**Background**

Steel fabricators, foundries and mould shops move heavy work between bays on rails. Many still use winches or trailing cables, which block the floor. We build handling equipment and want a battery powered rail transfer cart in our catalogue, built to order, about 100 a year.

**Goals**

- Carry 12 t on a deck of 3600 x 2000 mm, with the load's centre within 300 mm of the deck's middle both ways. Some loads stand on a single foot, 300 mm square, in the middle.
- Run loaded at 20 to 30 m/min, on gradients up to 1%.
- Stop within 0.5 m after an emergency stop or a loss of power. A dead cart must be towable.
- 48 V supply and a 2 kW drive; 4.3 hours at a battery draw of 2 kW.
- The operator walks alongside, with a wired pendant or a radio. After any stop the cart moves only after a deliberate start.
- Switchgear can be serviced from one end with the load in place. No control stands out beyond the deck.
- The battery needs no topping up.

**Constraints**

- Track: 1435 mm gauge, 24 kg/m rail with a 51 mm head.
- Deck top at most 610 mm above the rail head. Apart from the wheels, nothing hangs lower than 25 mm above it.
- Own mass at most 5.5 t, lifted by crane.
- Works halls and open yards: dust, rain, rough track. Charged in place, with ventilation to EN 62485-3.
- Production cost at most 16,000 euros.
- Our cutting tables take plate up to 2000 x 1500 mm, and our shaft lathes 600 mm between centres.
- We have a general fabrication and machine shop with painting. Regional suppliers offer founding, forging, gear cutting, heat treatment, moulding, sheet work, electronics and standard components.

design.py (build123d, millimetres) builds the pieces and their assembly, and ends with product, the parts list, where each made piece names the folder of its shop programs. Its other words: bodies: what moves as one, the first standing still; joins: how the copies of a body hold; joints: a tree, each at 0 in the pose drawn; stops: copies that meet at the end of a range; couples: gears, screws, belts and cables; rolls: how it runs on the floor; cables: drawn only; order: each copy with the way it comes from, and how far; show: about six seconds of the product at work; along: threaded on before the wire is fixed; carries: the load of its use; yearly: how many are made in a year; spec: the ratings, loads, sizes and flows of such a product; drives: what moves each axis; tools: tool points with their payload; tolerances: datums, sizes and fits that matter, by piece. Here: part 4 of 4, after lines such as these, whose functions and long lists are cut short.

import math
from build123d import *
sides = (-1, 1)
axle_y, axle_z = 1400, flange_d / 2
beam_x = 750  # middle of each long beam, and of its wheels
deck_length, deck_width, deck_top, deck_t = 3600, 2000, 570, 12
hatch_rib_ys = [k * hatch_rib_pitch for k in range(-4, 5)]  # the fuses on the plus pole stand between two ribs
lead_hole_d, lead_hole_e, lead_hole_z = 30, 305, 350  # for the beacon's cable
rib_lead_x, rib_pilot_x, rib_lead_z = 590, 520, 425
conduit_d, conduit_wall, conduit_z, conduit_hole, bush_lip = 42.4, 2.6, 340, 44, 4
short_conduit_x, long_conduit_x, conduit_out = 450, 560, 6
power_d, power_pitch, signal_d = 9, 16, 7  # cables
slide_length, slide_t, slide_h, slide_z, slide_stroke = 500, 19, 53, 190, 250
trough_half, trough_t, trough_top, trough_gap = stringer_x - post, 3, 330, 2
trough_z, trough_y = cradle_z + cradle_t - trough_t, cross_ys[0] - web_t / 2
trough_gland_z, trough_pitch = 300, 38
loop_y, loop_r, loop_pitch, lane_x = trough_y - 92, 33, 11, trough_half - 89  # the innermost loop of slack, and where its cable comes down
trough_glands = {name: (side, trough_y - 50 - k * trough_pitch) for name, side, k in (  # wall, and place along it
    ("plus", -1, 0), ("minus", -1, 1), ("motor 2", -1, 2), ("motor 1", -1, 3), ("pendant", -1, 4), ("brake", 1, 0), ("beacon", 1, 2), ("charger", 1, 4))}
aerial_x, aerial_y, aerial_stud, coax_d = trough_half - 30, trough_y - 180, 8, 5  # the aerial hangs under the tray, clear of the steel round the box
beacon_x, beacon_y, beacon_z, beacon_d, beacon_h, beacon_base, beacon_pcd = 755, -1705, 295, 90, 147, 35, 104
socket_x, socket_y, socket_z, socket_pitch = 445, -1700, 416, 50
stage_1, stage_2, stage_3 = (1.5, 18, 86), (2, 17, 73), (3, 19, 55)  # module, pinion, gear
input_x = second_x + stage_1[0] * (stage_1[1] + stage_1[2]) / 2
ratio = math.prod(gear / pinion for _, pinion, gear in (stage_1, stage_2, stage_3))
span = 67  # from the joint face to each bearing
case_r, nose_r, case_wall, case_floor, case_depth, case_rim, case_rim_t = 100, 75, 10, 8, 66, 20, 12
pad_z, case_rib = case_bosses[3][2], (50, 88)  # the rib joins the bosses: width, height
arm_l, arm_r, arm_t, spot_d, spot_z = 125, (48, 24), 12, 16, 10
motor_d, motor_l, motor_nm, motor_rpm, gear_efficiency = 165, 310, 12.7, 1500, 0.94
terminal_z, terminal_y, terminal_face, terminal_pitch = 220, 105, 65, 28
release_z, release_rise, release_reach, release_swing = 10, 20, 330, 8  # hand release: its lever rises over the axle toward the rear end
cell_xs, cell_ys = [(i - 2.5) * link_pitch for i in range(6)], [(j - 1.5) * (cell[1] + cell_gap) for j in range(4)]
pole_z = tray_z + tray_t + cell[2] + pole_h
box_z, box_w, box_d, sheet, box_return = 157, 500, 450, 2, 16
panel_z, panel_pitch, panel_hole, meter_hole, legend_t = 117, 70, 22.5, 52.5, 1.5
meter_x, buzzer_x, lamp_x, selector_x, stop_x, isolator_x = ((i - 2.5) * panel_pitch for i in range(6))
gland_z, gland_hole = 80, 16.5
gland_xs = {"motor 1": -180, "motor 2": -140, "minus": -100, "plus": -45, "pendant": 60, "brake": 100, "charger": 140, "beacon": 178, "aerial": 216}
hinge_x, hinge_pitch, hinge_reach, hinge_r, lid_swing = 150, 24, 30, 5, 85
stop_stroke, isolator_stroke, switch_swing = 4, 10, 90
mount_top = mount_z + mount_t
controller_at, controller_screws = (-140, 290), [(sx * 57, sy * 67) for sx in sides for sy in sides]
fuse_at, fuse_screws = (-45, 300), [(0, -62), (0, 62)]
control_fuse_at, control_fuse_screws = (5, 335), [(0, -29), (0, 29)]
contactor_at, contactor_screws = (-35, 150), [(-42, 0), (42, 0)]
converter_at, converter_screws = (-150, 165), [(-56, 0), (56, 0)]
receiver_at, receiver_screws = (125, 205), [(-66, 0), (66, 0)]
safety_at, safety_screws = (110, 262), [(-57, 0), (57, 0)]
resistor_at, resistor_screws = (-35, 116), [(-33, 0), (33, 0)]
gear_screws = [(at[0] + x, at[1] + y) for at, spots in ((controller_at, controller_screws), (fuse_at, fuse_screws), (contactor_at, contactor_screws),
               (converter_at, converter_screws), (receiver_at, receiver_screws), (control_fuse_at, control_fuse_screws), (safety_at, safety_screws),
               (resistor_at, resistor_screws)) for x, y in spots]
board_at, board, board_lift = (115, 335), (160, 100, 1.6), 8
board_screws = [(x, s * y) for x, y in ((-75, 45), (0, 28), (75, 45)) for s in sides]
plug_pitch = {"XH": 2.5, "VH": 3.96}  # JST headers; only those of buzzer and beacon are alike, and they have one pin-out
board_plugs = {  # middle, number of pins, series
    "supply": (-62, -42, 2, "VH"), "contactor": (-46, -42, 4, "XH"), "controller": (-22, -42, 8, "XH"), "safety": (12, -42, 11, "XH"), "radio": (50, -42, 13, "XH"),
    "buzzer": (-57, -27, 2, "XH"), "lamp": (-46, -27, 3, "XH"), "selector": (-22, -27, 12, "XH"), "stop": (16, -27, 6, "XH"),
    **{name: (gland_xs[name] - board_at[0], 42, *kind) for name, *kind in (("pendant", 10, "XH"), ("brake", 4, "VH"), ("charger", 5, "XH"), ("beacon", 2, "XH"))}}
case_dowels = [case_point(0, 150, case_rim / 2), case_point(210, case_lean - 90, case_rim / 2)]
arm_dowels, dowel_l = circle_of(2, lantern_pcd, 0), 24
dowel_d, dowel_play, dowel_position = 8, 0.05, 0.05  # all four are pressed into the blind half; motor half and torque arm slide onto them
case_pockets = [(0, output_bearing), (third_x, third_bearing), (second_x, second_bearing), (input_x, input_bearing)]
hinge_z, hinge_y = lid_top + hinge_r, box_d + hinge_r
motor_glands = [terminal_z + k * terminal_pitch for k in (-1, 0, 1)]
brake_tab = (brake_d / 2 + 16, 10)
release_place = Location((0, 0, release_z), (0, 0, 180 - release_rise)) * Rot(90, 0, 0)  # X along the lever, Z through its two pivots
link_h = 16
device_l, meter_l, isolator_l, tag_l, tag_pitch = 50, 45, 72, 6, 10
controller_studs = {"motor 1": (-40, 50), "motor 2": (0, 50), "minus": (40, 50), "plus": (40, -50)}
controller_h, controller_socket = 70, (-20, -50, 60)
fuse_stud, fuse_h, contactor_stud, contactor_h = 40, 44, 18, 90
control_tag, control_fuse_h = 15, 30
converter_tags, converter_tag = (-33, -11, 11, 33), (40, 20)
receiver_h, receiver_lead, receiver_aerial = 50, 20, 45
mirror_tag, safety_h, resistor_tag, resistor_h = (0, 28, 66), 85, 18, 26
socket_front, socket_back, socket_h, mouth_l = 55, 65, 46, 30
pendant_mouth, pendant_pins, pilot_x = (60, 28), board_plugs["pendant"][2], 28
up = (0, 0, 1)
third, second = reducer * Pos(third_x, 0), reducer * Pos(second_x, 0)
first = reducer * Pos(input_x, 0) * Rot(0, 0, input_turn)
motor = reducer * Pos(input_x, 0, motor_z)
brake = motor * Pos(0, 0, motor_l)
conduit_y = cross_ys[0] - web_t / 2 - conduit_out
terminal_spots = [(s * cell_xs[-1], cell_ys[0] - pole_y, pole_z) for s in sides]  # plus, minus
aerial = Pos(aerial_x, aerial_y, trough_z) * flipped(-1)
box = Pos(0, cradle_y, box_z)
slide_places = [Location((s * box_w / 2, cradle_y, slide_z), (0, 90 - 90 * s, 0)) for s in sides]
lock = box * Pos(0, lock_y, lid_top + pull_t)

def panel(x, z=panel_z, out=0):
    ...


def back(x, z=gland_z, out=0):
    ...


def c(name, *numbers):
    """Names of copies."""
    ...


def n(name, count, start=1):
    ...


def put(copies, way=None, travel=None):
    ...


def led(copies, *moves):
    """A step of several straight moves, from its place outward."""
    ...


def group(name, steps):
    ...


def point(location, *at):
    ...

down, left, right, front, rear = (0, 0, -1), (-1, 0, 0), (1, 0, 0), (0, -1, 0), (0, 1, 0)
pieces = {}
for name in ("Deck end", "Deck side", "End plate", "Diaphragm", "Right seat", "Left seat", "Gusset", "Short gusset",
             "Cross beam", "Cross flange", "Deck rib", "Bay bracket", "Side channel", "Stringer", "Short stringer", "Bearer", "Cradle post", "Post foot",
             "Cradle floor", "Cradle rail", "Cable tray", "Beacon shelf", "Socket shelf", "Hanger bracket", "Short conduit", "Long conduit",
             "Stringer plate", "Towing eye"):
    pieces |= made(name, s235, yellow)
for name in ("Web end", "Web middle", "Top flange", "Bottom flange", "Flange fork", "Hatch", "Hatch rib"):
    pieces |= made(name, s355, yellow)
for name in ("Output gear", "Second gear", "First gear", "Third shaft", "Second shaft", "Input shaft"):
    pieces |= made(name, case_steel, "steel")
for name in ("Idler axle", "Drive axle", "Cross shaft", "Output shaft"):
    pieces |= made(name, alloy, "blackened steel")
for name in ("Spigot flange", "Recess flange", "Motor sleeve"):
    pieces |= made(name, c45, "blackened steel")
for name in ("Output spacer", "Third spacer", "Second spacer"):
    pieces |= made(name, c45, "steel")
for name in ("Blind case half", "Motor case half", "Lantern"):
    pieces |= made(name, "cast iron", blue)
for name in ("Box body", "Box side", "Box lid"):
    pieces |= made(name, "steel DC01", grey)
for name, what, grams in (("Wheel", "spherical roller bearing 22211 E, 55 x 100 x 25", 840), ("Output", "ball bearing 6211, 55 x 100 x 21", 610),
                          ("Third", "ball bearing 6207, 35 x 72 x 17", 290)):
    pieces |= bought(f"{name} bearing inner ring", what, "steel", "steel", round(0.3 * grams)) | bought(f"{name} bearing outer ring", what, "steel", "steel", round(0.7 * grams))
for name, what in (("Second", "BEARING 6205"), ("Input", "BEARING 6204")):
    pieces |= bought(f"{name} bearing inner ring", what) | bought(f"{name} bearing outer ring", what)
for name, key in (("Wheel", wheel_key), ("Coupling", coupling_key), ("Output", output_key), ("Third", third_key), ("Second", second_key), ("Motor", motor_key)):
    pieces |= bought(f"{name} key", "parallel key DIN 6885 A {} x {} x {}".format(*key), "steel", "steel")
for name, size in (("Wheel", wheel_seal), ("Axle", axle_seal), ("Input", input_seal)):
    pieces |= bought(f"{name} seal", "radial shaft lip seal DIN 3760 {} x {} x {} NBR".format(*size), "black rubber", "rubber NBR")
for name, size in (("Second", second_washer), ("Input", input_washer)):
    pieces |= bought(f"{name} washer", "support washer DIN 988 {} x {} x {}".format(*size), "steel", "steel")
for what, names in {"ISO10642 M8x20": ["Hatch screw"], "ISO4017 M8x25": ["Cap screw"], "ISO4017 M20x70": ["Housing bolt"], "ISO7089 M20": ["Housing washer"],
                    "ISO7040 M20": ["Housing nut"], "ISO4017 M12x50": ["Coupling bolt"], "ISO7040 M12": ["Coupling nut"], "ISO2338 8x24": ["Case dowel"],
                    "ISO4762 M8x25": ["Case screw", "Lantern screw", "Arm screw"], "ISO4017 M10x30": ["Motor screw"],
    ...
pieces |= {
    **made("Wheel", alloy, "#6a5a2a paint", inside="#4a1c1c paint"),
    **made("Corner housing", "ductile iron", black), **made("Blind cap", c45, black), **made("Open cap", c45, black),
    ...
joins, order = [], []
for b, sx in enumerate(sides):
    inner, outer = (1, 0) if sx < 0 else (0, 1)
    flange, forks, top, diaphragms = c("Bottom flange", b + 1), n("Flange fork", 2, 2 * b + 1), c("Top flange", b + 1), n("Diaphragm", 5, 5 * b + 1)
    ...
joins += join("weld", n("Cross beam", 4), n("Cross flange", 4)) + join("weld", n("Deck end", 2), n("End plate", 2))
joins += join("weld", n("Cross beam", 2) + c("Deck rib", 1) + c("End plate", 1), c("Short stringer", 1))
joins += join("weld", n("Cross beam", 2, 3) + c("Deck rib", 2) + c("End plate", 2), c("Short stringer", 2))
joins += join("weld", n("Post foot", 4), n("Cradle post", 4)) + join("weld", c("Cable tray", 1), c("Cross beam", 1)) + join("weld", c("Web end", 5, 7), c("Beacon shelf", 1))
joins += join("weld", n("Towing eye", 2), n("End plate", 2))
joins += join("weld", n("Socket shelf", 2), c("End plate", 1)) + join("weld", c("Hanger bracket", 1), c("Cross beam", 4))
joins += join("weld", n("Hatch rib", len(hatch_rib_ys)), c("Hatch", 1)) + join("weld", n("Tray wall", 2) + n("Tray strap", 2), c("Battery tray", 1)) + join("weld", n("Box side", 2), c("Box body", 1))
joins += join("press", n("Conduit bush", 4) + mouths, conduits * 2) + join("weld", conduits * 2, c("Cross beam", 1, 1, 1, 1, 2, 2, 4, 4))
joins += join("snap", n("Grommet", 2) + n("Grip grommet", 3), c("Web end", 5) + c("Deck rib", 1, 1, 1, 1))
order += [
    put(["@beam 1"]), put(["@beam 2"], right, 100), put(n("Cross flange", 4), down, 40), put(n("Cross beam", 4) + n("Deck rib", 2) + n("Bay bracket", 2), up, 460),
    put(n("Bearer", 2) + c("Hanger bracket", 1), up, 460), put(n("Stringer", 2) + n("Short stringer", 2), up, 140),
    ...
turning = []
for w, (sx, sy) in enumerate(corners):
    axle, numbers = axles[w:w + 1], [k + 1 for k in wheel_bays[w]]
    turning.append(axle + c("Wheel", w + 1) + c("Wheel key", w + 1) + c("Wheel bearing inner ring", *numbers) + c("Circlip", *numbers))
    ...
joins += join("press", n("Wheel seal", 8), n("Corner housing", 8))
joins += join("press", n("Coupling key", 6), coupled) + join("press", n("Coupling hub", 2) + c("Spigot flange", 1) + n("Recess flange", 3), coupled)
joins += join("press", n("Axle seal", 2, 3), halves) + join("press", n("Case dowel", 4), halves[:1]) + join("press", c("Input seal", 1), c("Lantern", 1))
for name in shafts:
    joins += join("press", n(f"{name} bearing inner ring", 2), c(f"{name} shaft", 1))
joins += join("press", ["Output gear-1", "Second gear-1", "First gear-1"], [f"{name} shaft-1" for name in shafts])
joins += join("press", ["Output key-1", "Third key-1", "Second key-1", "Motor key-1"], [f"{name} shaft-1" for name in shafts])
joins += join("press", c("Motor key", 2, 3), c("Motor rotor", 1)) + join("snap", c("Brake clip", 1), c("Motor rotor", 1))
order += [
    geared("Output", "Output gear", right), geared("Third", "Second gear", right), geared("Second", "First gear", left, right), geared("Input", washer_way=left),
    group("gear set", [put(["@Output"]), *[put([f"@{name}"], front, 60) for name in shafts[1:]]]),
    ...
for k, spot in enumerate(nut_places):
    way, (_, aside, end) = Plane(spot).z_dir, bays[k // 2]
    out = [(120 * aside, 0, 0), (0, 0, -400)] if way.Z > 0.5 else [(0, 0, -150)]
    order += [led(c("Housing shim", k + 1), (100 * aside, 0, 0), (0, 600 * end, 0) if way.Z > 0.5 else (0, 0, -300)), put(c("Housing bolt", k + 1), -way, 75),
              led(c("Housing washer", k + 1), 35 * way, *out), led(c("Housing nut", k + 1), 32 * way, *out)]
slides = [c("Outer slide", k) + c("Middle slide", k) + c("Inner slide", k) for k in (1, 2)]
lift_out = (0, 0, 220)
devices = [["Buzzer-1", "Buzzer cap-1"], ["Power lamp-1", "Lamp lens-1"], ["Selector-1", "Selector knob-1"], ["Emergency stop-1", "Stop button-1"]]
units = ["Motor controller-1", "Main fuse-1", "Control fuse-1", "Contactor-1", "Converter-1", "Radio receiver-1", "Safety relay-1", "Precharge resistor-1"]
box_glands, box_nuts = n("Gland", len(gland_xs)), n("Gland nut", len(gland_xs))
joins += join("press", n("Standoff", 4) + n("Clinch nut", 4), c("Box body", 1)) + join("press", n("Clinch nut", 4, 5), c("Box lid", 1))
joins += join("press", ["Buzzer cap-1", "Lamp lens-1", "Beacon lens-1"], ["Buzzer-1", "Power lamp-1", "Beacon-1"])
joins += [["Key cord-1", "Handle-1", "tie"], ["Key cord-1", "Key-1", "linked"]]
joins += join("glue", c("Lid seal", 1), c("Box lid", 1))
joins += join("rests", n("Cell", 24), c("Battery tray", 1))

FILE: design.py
order += [
    group("lid", [put(c("Box lid", 1)), put(n("Clinch nut", 4, 5) + c("Lid seal", 1), down, 25), put(c("Lock pull", 1), up, 10), put(["Lock body-1", "Lock plug-1"], up, 30),
                  put(c("Lock nut", 1), down, 25), put(c("Lock cam", 1), down, 20), put(c("Lock screw", 1), down, 15)]),
    group("box", [
        put(c("Box body", 1)), put(c("Box side", 1), left, 30), put(c("Box side", 2), right, 30), put(n("Standoff", 4), down, 20), put(n("Clinch nut", 4), front, 20),
        put(slides[0] + c("Slide lever", 1), left, 20), put(slides[1], right, 20),
        led(n("Drawer screw", 3), (40, 0, 0), lift_out), led(n("Drawer screw", 3, 4), (-40, 0, 0), lift_out),
        put(c("Handle", 1), front, 20), led(n("Handle screw", 2), (0, 40, 0), lift_out),
        group("switchgear", [put(c("Mounting plate", 1)), put(units + n("Board spacer", len(board_screws)), up, 20),
                             put(n("Unit screw", len(gear_screws)), up, 15), put(c("Relay board", 1), up, 20), put(n("Board screw", len(board_screws)), up, 10)]),
        put(["@switchgear"], up, 200), put(n("Plate screw", 4), up, 15),
        put(box_glands, rear, 20), led(box_nuts, (0, -30, 0), lift_out),
        put(c("Meter", 1), front, 60), led(c("Meter nut", 1), (0, 60, 0), lift_out), put(n("Legend plate", 4), front, 10),
        *[put(device, front, 70) for device in devices], led(n("Panel nut", 4), (0, 65, 0), lift_out),
        led(["Isolator-1", "Isolator rod-1"], (0, 55, 0), lift_out), put(c("Panel nut", 5), front, 40), put(c("Isolator knob", 1), front, 20),
        put(["@lid"], up, 40),
        *[put(c("Hinge box leaf", k) + c("Hinge lid leaf", k), (0, 1, 1), 20) for k in (1, 2)],
        put(n("Hinge screw", 4), rear, 15), put(n("Hinge screw", 4, 5), up, 15)]),
    put(n("Slide shim", 2), front, 565), put(["@box"], front, 585),
    *[led(n(name, 3, start), (80 * s, 0, 0), (0, 0, -250)) for name in ("Rail washer", "Rail screw") for start, s in zip((1, 4), sides)],
    put(c("Key", 1), front, 30), put(c("Key cord", 1)) | {"in_place": "tied"},
    put(["Beacon-1", "Beacon lens-1"], down, 160), put(n("Beacon screw", 3), down, 15),
    led(["Pendant socket-1", "Bridging plug-1", "Charging socket-1"], (0, 210, 0), (0, 0, -450)), put(n("Socket screw", 4), down, 20),
    group("battery", [put(c("Battery tray", 1)), put(n("Tray wall", 2) + n("Tray strap", 2), up, 360), put(n("Cell", 24), up, 360),
                      put(n("Cell link", 23) + ["Plus terminal-1", "Minus terminal-1"], up, 30)]),
    put(["@battery"], up, 460), put(n("Tray bolt", 4), up, 20),
    group("hatch", [put(c("Hatch", 1)), put(n("Hatch rib", len(hatch_rib_ys)), down, 20)]), put(["@hatch"], up, 70),
    put(n("Hatch screw", 6) + n("Hatch plug", 2), up, 30)]

bodies = {
    "frame": [],
    "drive axle": turning[1] + turning[3] + ["Cross shaft-1", "Output shaft-1", "Output gear-1", "Output key-1", "Output spacer-1", "Spigot flange-1"]
    + n("Coupling hub", 2) + n("Coupling sleeve", 2) + n("Recess flange", 3) + n("Coupling key", 6) + n("Coupling bolt", 12) + n("Coupling nut", 12) + n("Output bearing inner ring", 2),
    "left idler": turning[0], "right idler": turning[2],
    "third shaft": ["Third shaft-1", "Second gear-1", "Third key-1", "Third spacer-1"] + n("Third bearing inner ring", 2),
    "second shaft": ["Second shaft-1", "First gear-1", "Second key-1", "Second spacer-1", "Second washer-1"] + n("Second bearing inner ring", 2),
    "rotor": ["Input shaft-1", "Input washer-1", "Motor sleeve-1", "Motor rotor-1", "Brake disc-1", "Brake clip-1"] + n("Set screw", 2) + n("Motor key", 3)
    + n("Input bearing inner ring", 2),
    "brake release": ["Brake lever-1"],
    "left runner": c("Middle slide", 1), "right runner": c("Middle slide", 2),
    "box": ["Box body-1", "Slide lever-1", "Handle-1", "Key-1", "Key cord-1", "Meter-1", "Meter nut-1", "Buzzer-1", "Buzzer cap-1", "Power lamp-1", "Lamp lens-1",
            "Selector-1", "Emergency stop-1", "Isolator-1", "Mounting plate-1", "Relay board-1"] + units + n("Box side", 2) + n("Inner slide", 2)
    + n("Hinge box leaf", 2) + n("Clinch nut", 4) + n("Hinge screw", 4) + n("Drawer screw", 6) + n("Handle screw", 2) + n("Legend plate", 4) + n("Panel nut", 5)
    + box_glands + box_nuts + n("Standoff", 4) + n("Plate screw", 4) + n("Unit screw", len(gear_screws))
    + n("Board spacer", len(board_screws)) + n("Board screw", len(board_screws)),
    "lid": ["Box lid-1", "Lid seal-1", "Lock body-1", "Lock pull-1", "Lock nut-1"] + n("Hinge lid leaf", 2) + n("Clinch nut", 4, 5) + n("Hinge screw", 4, 5),
    "lock": ["Lock plug-1", "Lock cam-1", "Lock screw-1"],
    "selector": ["Selector knob-1"], "stop button": ["Stop button-1"], "isolator": ["Isolator rod-1", "Isolator knob-1"],
}


def joint(name, kind, on, at, axis, **more):
    return {"name": name, "type": kind, "on": on, "moves": name, "at": list(at), "axis": list(axis), **more}


def stops(name, ends, *pair):
    return [{"joint": name, "at": at, "between": list(pair)} for at in ends]


def dowelled(datums, holes):
    """The dowel holes of a piece, each in a close zone from its datums."""
    return {"datums": [list(at) for at in datums], "features": [{"at": [round(v, 2) for v in at], "size": "H7", "position": dowel_position} for at in holes]}


# Datums of a case half: joint face, output bore, input bore. Of the torque arm: its seat and one dowel hole.
case_datums = [(-case_r, 0, 0), *[(x, 0, span + size[2] / 2) for x, size in (case_pockets[0], case_pockets[-1])]]
tolerances = {
    "Motor case half": dowelled(case_datums, [(x, y, case_rim_t / 2) for x, y in case_dowels]),
    "Blind case half": dowelled(case_datums, [(x, -y, case_rim_t / 2) for x, y in case_dowels] + [(input_x + x, y, pad_z - dowel_l / 4) for x, y in arm_dowels]),
    "Torque arm": dowelled([(arm_l / 2, 0, 0), (*arm_dowels[0], arm_t / 2)], [(x, y, arm_t / 2) for x, y in arm_dowels]),
}
drawn_out = {"left runner": slide_stroke, "right runner": slide_stroke, "box": slide_stroke}
axle_nm = round(motor_nm * ratio * gear_efficiency, -1)


def cable(d, finish, *runs):
    """Each run is a body and the corners of the cable on it; corners are rounded, and it bends freely between runs."""
    through = []
    for body, *spots in runs:
        spots = [Vector(point(box, *p) if body == "box" else p) for p in spots]
        legs = [b - a for a, b in zip(spots, spots[1:])]
        marks = [(spots[0], legs[0])]
        for spot, a, b in zip(spots[1:], legs, legs[1:]):
            reach = min(3.5 * d * math.tan(math.radians(a.get_angle(b)) / 2), 0.49 * min(a.length, b.length) + 1.5 * d)
            marks += [(spot - a.normalized() * reach, a), (spot + b.normalized() * reach, b)]
        marks += [(spots[-1], legs[-1])]
        through += [[body, [round(v, 1) for v in spot], [round(v, 3) for v in way.normalized()]] for spot, way in marks]
    return {"d": d, "finish": finish, "through": through}


def on(at, x, y, z):
    """A point of a unit on the mounting plate."""
    return at[0] + x, at[1] + y, mount_top + z


def pin(plug, number=None):
    """A pin of a plug on the board, or the plug's middle."""
    x, y, pins, series = board_plugs[plug]
    return on(board_at, x + (number - (pins + 1) / 2 if number else 0) * plug_pitch[series], y, board_lift + board[2])


def over(spot, z):
    return *spot[:2], z


def jumper(d, finish, a, b, z):
    """Up from one terminal, across the box, and down to the other."""
    return cable(d, finish, ("box", a, over(a, z), over(b, z), b))


def panel_wire(d, finish, x, depth, end, z):
    start, riser = depth + tag_l, depth + tag_l + 14 + d
    return cable(d, finish, ("box", (x, start, panel_z), (x, riser, panel_z), (x, riser, z), over(end, z), end))


# The slack lies in the tray and slides along the cradle's floor; its loop is drawn on the left runner, which moves half as far as the box
def looped(d, finish, name, fixed, loop, *inside):
    """Down to the tray's floor, round a loop and up to the box. loop: its rank from the inside, and its far end."""
    x, (rank, turn_x), box_x = fixed[-1][0], loop, gland_xs[name]
    side = math.copysign(1, x)
    z = trough_z + trough_t + d / 2 + power_d * (side > 0)  # the right-hand loops lie on the left-hand ones
    out_y, home_y = (loop_y + s * (loop_r + rank * loop_pitch) for s in (1, -1))
    slack = [(turn_x + 40 * side, out_y, z), (turn_x, out_y, z), (turn_x, home_y, z), (box_x, home_y, z), *[point(back(box_x), 0, 0, out) for out in (62, 35)]]
    return cable(d, finish, ("frame", *fixed, (x, out_y, z), (x - 40 * side, out_y, z)), ("left runner", *slack), ("box", (box_x, box_d + 25, gland_z), *inside))


def trailing(d, finish, name, fixed, loop, *inside):
    """Through its gland into the tray, and on round its loop."""
    side, y = trough_glands[name]
    entry = [(fixed[-1][0], y, fixed[-1][2]), *[(side * x, y, trough_gland_z) for x in (trough_half + 70, lane_x + loop[0] * loop_pitch)]]
    return looped(d, finish, name, fixed[:-1] + entry, loop, *inside)


def stud(name, dy=0, z=gland_z - mount_top):
    x, y = controller_studs[name]
    return on(controller_at, x, y + dy, z)


def branch(tag, end):
    """A thin plus wire, up from a tag and across to the side of a stud."""
    return cable(2.5, plus, ("box", tag, over(tag, end[2]), end))


def to_plug(name):
    """From its gland across to the board, and down into its plug."""
    return over(pin(name), gland_z), pin(name)


# Rails:
#   48 V, from 24 cells of 240 Ah, 50 A rated and 100 A peak, in 16 mm2: plus pole with its 125 A fuse, 100 A fuse, isolator, contactor, controller;
#     minus pole, controller. Neither pole is joined to the frame. A 100 ohm resistor across the contactor charges the controller before it closes.
#   48 V, behind the isolator on a 5 A fuse: converter, meter, and the controller's key input
#   24 V, 5 A, from the converter: relay board, and from there everything small.
# Loads and inputs:
#   motor: controller M1 and M2, two 16 mm2 cables in the left long conduit
#   emergency stops of panel, pendant and radio: in series, in two channels, on the safety relay; after a stop only the start button resets it
#   motor's thermal switch, switch of the brake's hand release, charger's pilot switch, controller's ready contact: in the safety relay's supply
#   contactor coil, 0.4 A: first contact of the safety relay; the mirror contact lies in the start circuit
#   brake, 1.3 A: second contact of the safety relay and relay K3, which the controller's brake contact works;
#     four-core cable in the right long conduit, with the pair of thermal switch and hand release
#   forward and reverse: relays K1 and K2; they, the speed signal of 0 to 10 V and the ready and brake contacts join board and controller in eight cores
#   pendant and radio receiver: the selector gives 24 V to one of them, and takes the speed signal from that one alone
#   the receiver's only aerial hangs under the cable tray, on a coaxial lead that trails with the other cables
#   beacon and buzzer: with the brake; power lamp: 24 V
#   charging socket: both poles, with a 60 A fuse on the plus pole, two 16 mm2 cables in the right short conduit; pilot switch: a cable of its own
plus, minus, sheath, core, lead = "red rubber", "black rubber", "black rubber", "blue plastic", "grey plastic"
mouth_y, lug_y, lug_z = conduit_y - 10, terminal_spots[0][1] - 30, pole_z + link_h / 2
upper_z, lower_z = (conduit_z + s * power_pitch / 2 for s in (1, -1))
pole_x, lead_y, lead_z = cell_xs[-1], socket_y + socket_back, rib_lead_z
motor_ends = [point(motor, terminal_face, terminal_y, z) for z in motor_glands]
fuse_in, fuse_out = on(fuse_at, 0, fuse_stud + 4, fuse_h - 8), on(fuse_at, 4, -fuse_stud, fuse_h - 8)
contactor_in, contactor_out = (on(contactor_at, s * contactor_stud, 0, contactor_h) for s in (1, -1))
aerial_socket = on(receiver_at, receiver_aerial, 20, receiver_h)
isolator_in, isolator_out = ((isolator_x + s * 15, isolator_l + 16, panel_z) for s in sides)


def converter_end(k, dx=0):
    """48 V plus and minus, 24 V plus and minus."""
    return on(converter_at, converter_tags[k] + dx, *converter_tag)


cables = [
    trailing(power_d, plus, "plus", [(-pole_x - 6, lug_y, lug_z), (-pole_x - 6, -482, lug_z), (-pole_x - 6, -482, upper_z), (-short_conduit_x, -482, upper_z),
                                     (-short_conduit_x, mouth_y, upper_z)], (3, 75), (fuse_in[0], 420, gland_z), (fuse_in[0], 375, fuse_in[2]), fuse_in),
    trailing(power_d, minus, "minus", [(pole_x - 6, lug_y, lug_z), (pole_x - 6, -500, lug_z), (pole_x - 6, -500, lower_z), (-short_conduit_x, -500, lower_z),
                                       (-short_conduit_x, mouth_y, lower_z)], (2, 45), stud("minus", 4)),
    *[trailing(power_d, sheath, name, [end, (end[0], y, end[2]), (-long_conduit_x, y, z), (-long_conduit_x, mouth_y, z)], loop, stud(name, 4))
      for name, end, y, z, loop in (("motor 1", motor_ends[2], 960, lower_z, (0, -15)), ("motor 2", motor_ends[1], 945, upper_z, (1, 15)))],
    *[cable(power_d, finish, ("frame", (x + 6, lug_y, lug_z), (x + 6, y, lug_z), (x + 6, y, 390), (short_conduit_x, y, z), (short_conduit_x, rise_y, z),
                              (socket_x + dx, -1200, lead_z), (socket_x + dx, lead_y, lead_z)))
      for finish, x, y, rise_y, dx, z in ((plus, -pole_x, -518, -1055, -5, upper_z), (minus, pole_x, -482, -1075, 5, lower_z))],
    trailing(signal_d, sheath, "brake", [motor_ends[0], (motor_ends[0][0], 930, 250), (long_conduit_x - 100, 930, 250), (long_conduit_x, 960, conduit_z),
                                         (long_conduit_x, mouth_y, conduit_z)], (2, -55), *to_plug("brake")),
    cable(6, sheath, ("frame", *[point(motor, *p) for p in ((25, terminal_y, terminal_z + 50), (25, terminal_y, motor_l + brake_tab[1]), (125, 60, motor_l + brake_tab[1]),
                                                           (125, 0, motor_l + brake_tab[1]), (brake_tab[0], 0, motor_l + brake_tab[1]))])),
    trailing(signal_d, sheath, "beacon", [(beacon_x, beacon_y, beacon_z), (beacon_x, beacon_y, lead_hole_z), (rib_lead_x, -axle_y - lead_hole_e, lead_hole_z),
                                          (rib_lead_x, -1500, lead_z), (rib_lead_x, -axle_y, lead_z)], (0, 30), *to_plug("beacon")),
    trailing(signal_d, sheath, "charger", [(socket_x + pilot_x, lead_y, lead_z), (socket_x + pilot_x, -1570, lead_z), (rib_pilot_x, -1480, lead_z),
                                           (rib_pilot_x, -axle_y, lead_z)], (1, 15), *to_plug("charger")),
    trailing(signal_d, sheath, "pendant", [(-socket_x, lead_y, lead_z), (-socket_x, -axle_y, lead_z)], (4, 115), *to_plug("pendant")),
    cable(power_d, plus, ("box", fuse_out, (30, *fuse_out[1:]), (30, 135, panel_z), (isolator_in[0], 135, panel_z), isolator_in)),
    cable(power_d, plus, ("box", isolator_out, (isolator_out[0], 170, panel_z), over(contactor_in, 145), contactor_in)),
    jumper(power_d, plus, contactor_out, stud("plus", 0, controller_h), 142),
    *[branch(on(resistor_at, s * resistor_tag, 0, resistor_h), on(contactor_at, s * contactor_stud, -4, contactor_h - 8)) for s in sides],
    branch(on(control_fuse_at, 0, -control_tag, control_fuse_h), on(contactor_at, contactor_stud, 4, contactor_h - 8)),
    jumper(2.5, plus, on(control_fuse_at, 0, control_tag, control_fuse_h), converter_end(0), 155),
    jumper(2.5, plus, converter_end(0, 4), on(controller_at, controller_socket[0] - 8, *controller_socket[1:]), 95),
    jumper(2.5, minus, stud("minus", 0, controller_h), converter_end(1), 105),
    jumper(2.5, plus, converter_end(2), pin("supply", 1), 161), jumper(2.5, minus, converter_end(3), pin("supply", 2), 166),
    *[cable(2, core, ("box", on(contactor_at, s * contactor_stud, 30, 20.5), on(contactor_at, s * contactor_stud, 45 - 8 * s, 20.5), (28 + 3 * s, 195 - 8 * s, 36),
                      (38 + 3 * s, 275 - 3 * s, 36), over(pin("contactor", 1.5 + s / 2), 50), pin("contactor", 1.5 + s / 2))) for s in sides],
    jumper(4, lead, on(contactor_at, *mirror_tag), pin("contactor", 3.5), 110),
    jumper(6, lead, on(controller_at, *controller_socket), pin("controller"), 122),
    jumper(7, lead, on(safety_at, -40, 0, safety_h - 20), pin("safety"), 135),
    jumper(7, lead, on(receiver_at, receiver_lead, 20, receiver_h), pin("radio"), 125),
    looped(coax_d, sheath, "aerial", [point(aerial, 0, 0, -aerial_stud - rise) for rise in (0, 50)], (-1, 45),
           (gland_xs["aerial"], 380, gland_z), over(aerial_socket, 120), aerial_socket),
    *[panel_wire(2, finish, meter_x + s * tag_pitch / 2, meter_l, converter_end(k, -4), 135) for k, (s, finish) in enumerate(zip(sides, (plus, minus)))],
    *[panel_wire(2, core, x + s * tag_pitch / 2, device_l, pin(plug, k), 176 + 2 * s) for x, plug in ((buzzer_x, "buzzer"), (lamp_x, "lamp")) for s, k in zip(sides, (1, 2))],
    *[panel_wire(4, lead, stop_x + s * tag_pitch / 2, device_l, pin("stop", k), 172) for s, k in zip(sides, (1.5, 5.5))],
    *[panel_wire(4.5, lead, selector_x + s * tag_pitch / 2, device_l, pin("selector", k), 172) for s, k in ((-1, 2), (0, 5), (1, 8.5))],
]

product = {
    "name": "Battery rail transfer cart",
    "yearly": 100,
    "pieces": pieces,
    "bodies": bodies,
    "joins": joins,
    "joints": [
        joint("drive axle", "hinge", "frame", (0, axle_y, axle_z), right),
        joint("left idler", "hinge", "frame", (-beam_x, -axle_y, axle_z), right),
        joint("right idler", "hinge", "frame", (beam_x, -axle_y, axle_z), right),
        joint("third shaft", "hinge", "frame", point(third, 0, 0), right),
        joint("second shaft", "hinge", "frame", point(second, 0, 0), right),
        joint("rotor", "hinge", "frame", point(first, 0, 0), right),
        joint("brake release", "hinge", "frame", point(brake * release_place, 0, 0), Plane(brake * release_place).z_dir, range=[0, release_swing],
              holds_by=["Brake lever-1", "Brake coil-1"]),
        joint("left runner", "slide", "frame", slide_places[0].position, front, range=[0, slide_stroke], holds_by=["Middle slide-1", "Outer slide-1"]),
        # The right slide is the pair's half without a lock: its inner member drags the middle one along
        joint("right runner", "slide", "frame", slide_places[1].position, front, range=[0, slide_stroke], after={"left runner": slide_stroke},
              holds_by=["Middle slide-2", "Outer slide-2"]),
        joint("box", "slide", "left runner", slide_places[0].position, front, range=[0, slide_stroke], holds_by=["Inner slide-1", "Middle slide-1"]),
        joint("lid", "hinge", "box", point(box, 0, hinge_y, hinge_z), left, range=[0, lid_swing], after=drawn_out,
              holds_by=["Hinge lid leaf-1", "Hinge box leaf-1"]),
        joint("lock", "hinge", "lid", point(lock, 0, 0), up, range=[0, switch_swing], holds_by=["Lock plug-1", "Lock body-1"]),
        joint("selector", "hinge", "box", point(panel(selector_x), 0, 0), front, range=[0, switch_swing], holds_by=["Selector knob-1", "Selector-1"]),
        joint("stop button", "slide", "box", point(panel(stop_x), 0, 0), rear, range=[0, stop_stroke], holds_by=["Stop button-1", "Emergency stop-1"]),
        joint("isolator", "slide", "box", point(panel(isolator_x), 0, 0), rear, range=[0, isolator_stroke], holds_by=["Isolator rod-1", "Isolator-1"]),
    ],
    "stops": [
        *stops("left runner", (0, slide_stroke), "Middle slide-1", "Outer slide-1"), *stops("box", (0, slide_stroke), "Inner slide-1", "Middle slide-1"),
        *stops("right runner", (0, slide_stroke), "Middle slide-2", "Outer slide-2"),
        *stops("lid", (lid_swing,), "Hinge lid leaf-1", "Hinge box leaf-1"), *stops("lock", (0, switch_swing), "Lock plug-1", "Lock body-1"),
        *stops("selector", (0, switch_swing), "Selector knob-1", "Selector-1"), *stops("stop button", (0, stop_stroke), "Stop button-1", "Emergency stop-1"),
        *stops("isolator", (0, isolator_stroke), "Isolator rod-1", "Isolator-1"), *stops("brake release", (0, release_swing), "Brake lever-1", "Brake coil-1"),
    ],
    "couples": [  # listed from the driven joint; the power runs from the rotor to the axle
        {"follows": "third shaft", "drive": "drive axle", "ratio": -stage_3[2] / stage_3[1], "between": ["Third shaft-1", "Output gear-1"]},
        {"follows": "second shaft", "drive": "third shaft", "ratio": -stage_2[2] / stage_2[1], "between": ["Second shaft-1", "Second gear-1"]},
        {"follows": "rotor", "drive": "second shaft", "ratio": -stage_1[2] / stage_1[1], "between": ["Input shaft-1", "First gear-1"]},
    ],
    "rolls": {"along": list(front), "wheels": [["left idler", "Wheel-1"], ["drive axle", "Wheel-2", "Wheel-4"], ["right idler", "Wheel-3"]], "driven_by": "drive axle"},
    "drives": [{"joint": "drive axle", "by": ["Motor-1", "Motor rotor-1"], "rated": axle_nm, "peak": 2 * axle_nm, "speed": round(6 * motor_rpm / ratio), "brake": True}],
    "tools": [{"on": "Hatch-1", "at": [0, 0, deck_top], "payload_kg": 12000}],
    "carries": [{"on": n("Deck end", 2) + n("Deck side", 2) + c("Hatch", 1), "newtons": 117700}],
    "tolerances": tolerances,
    "cables": cables,
    "order": order,
    "show": [
        {"light": True, "seconds": 0.5},
        {"move": {"drive axle": 300}, "seconds": 2, "steady": True},
        {"move": {"drive axle": 0}, "seconds": 2, "steady": True},
        {"move": {"stop button": stop_stroke, **drawn_out}, "seconds": 1},
        {"move": {"lid": lid_swing}, "seconds": 1},
    ],
    "spec": {"size": [None, deck_width, deck_top], "grams": 4600000, "volts": 48, "watts": 2000, "run_hours": 4.3},
}
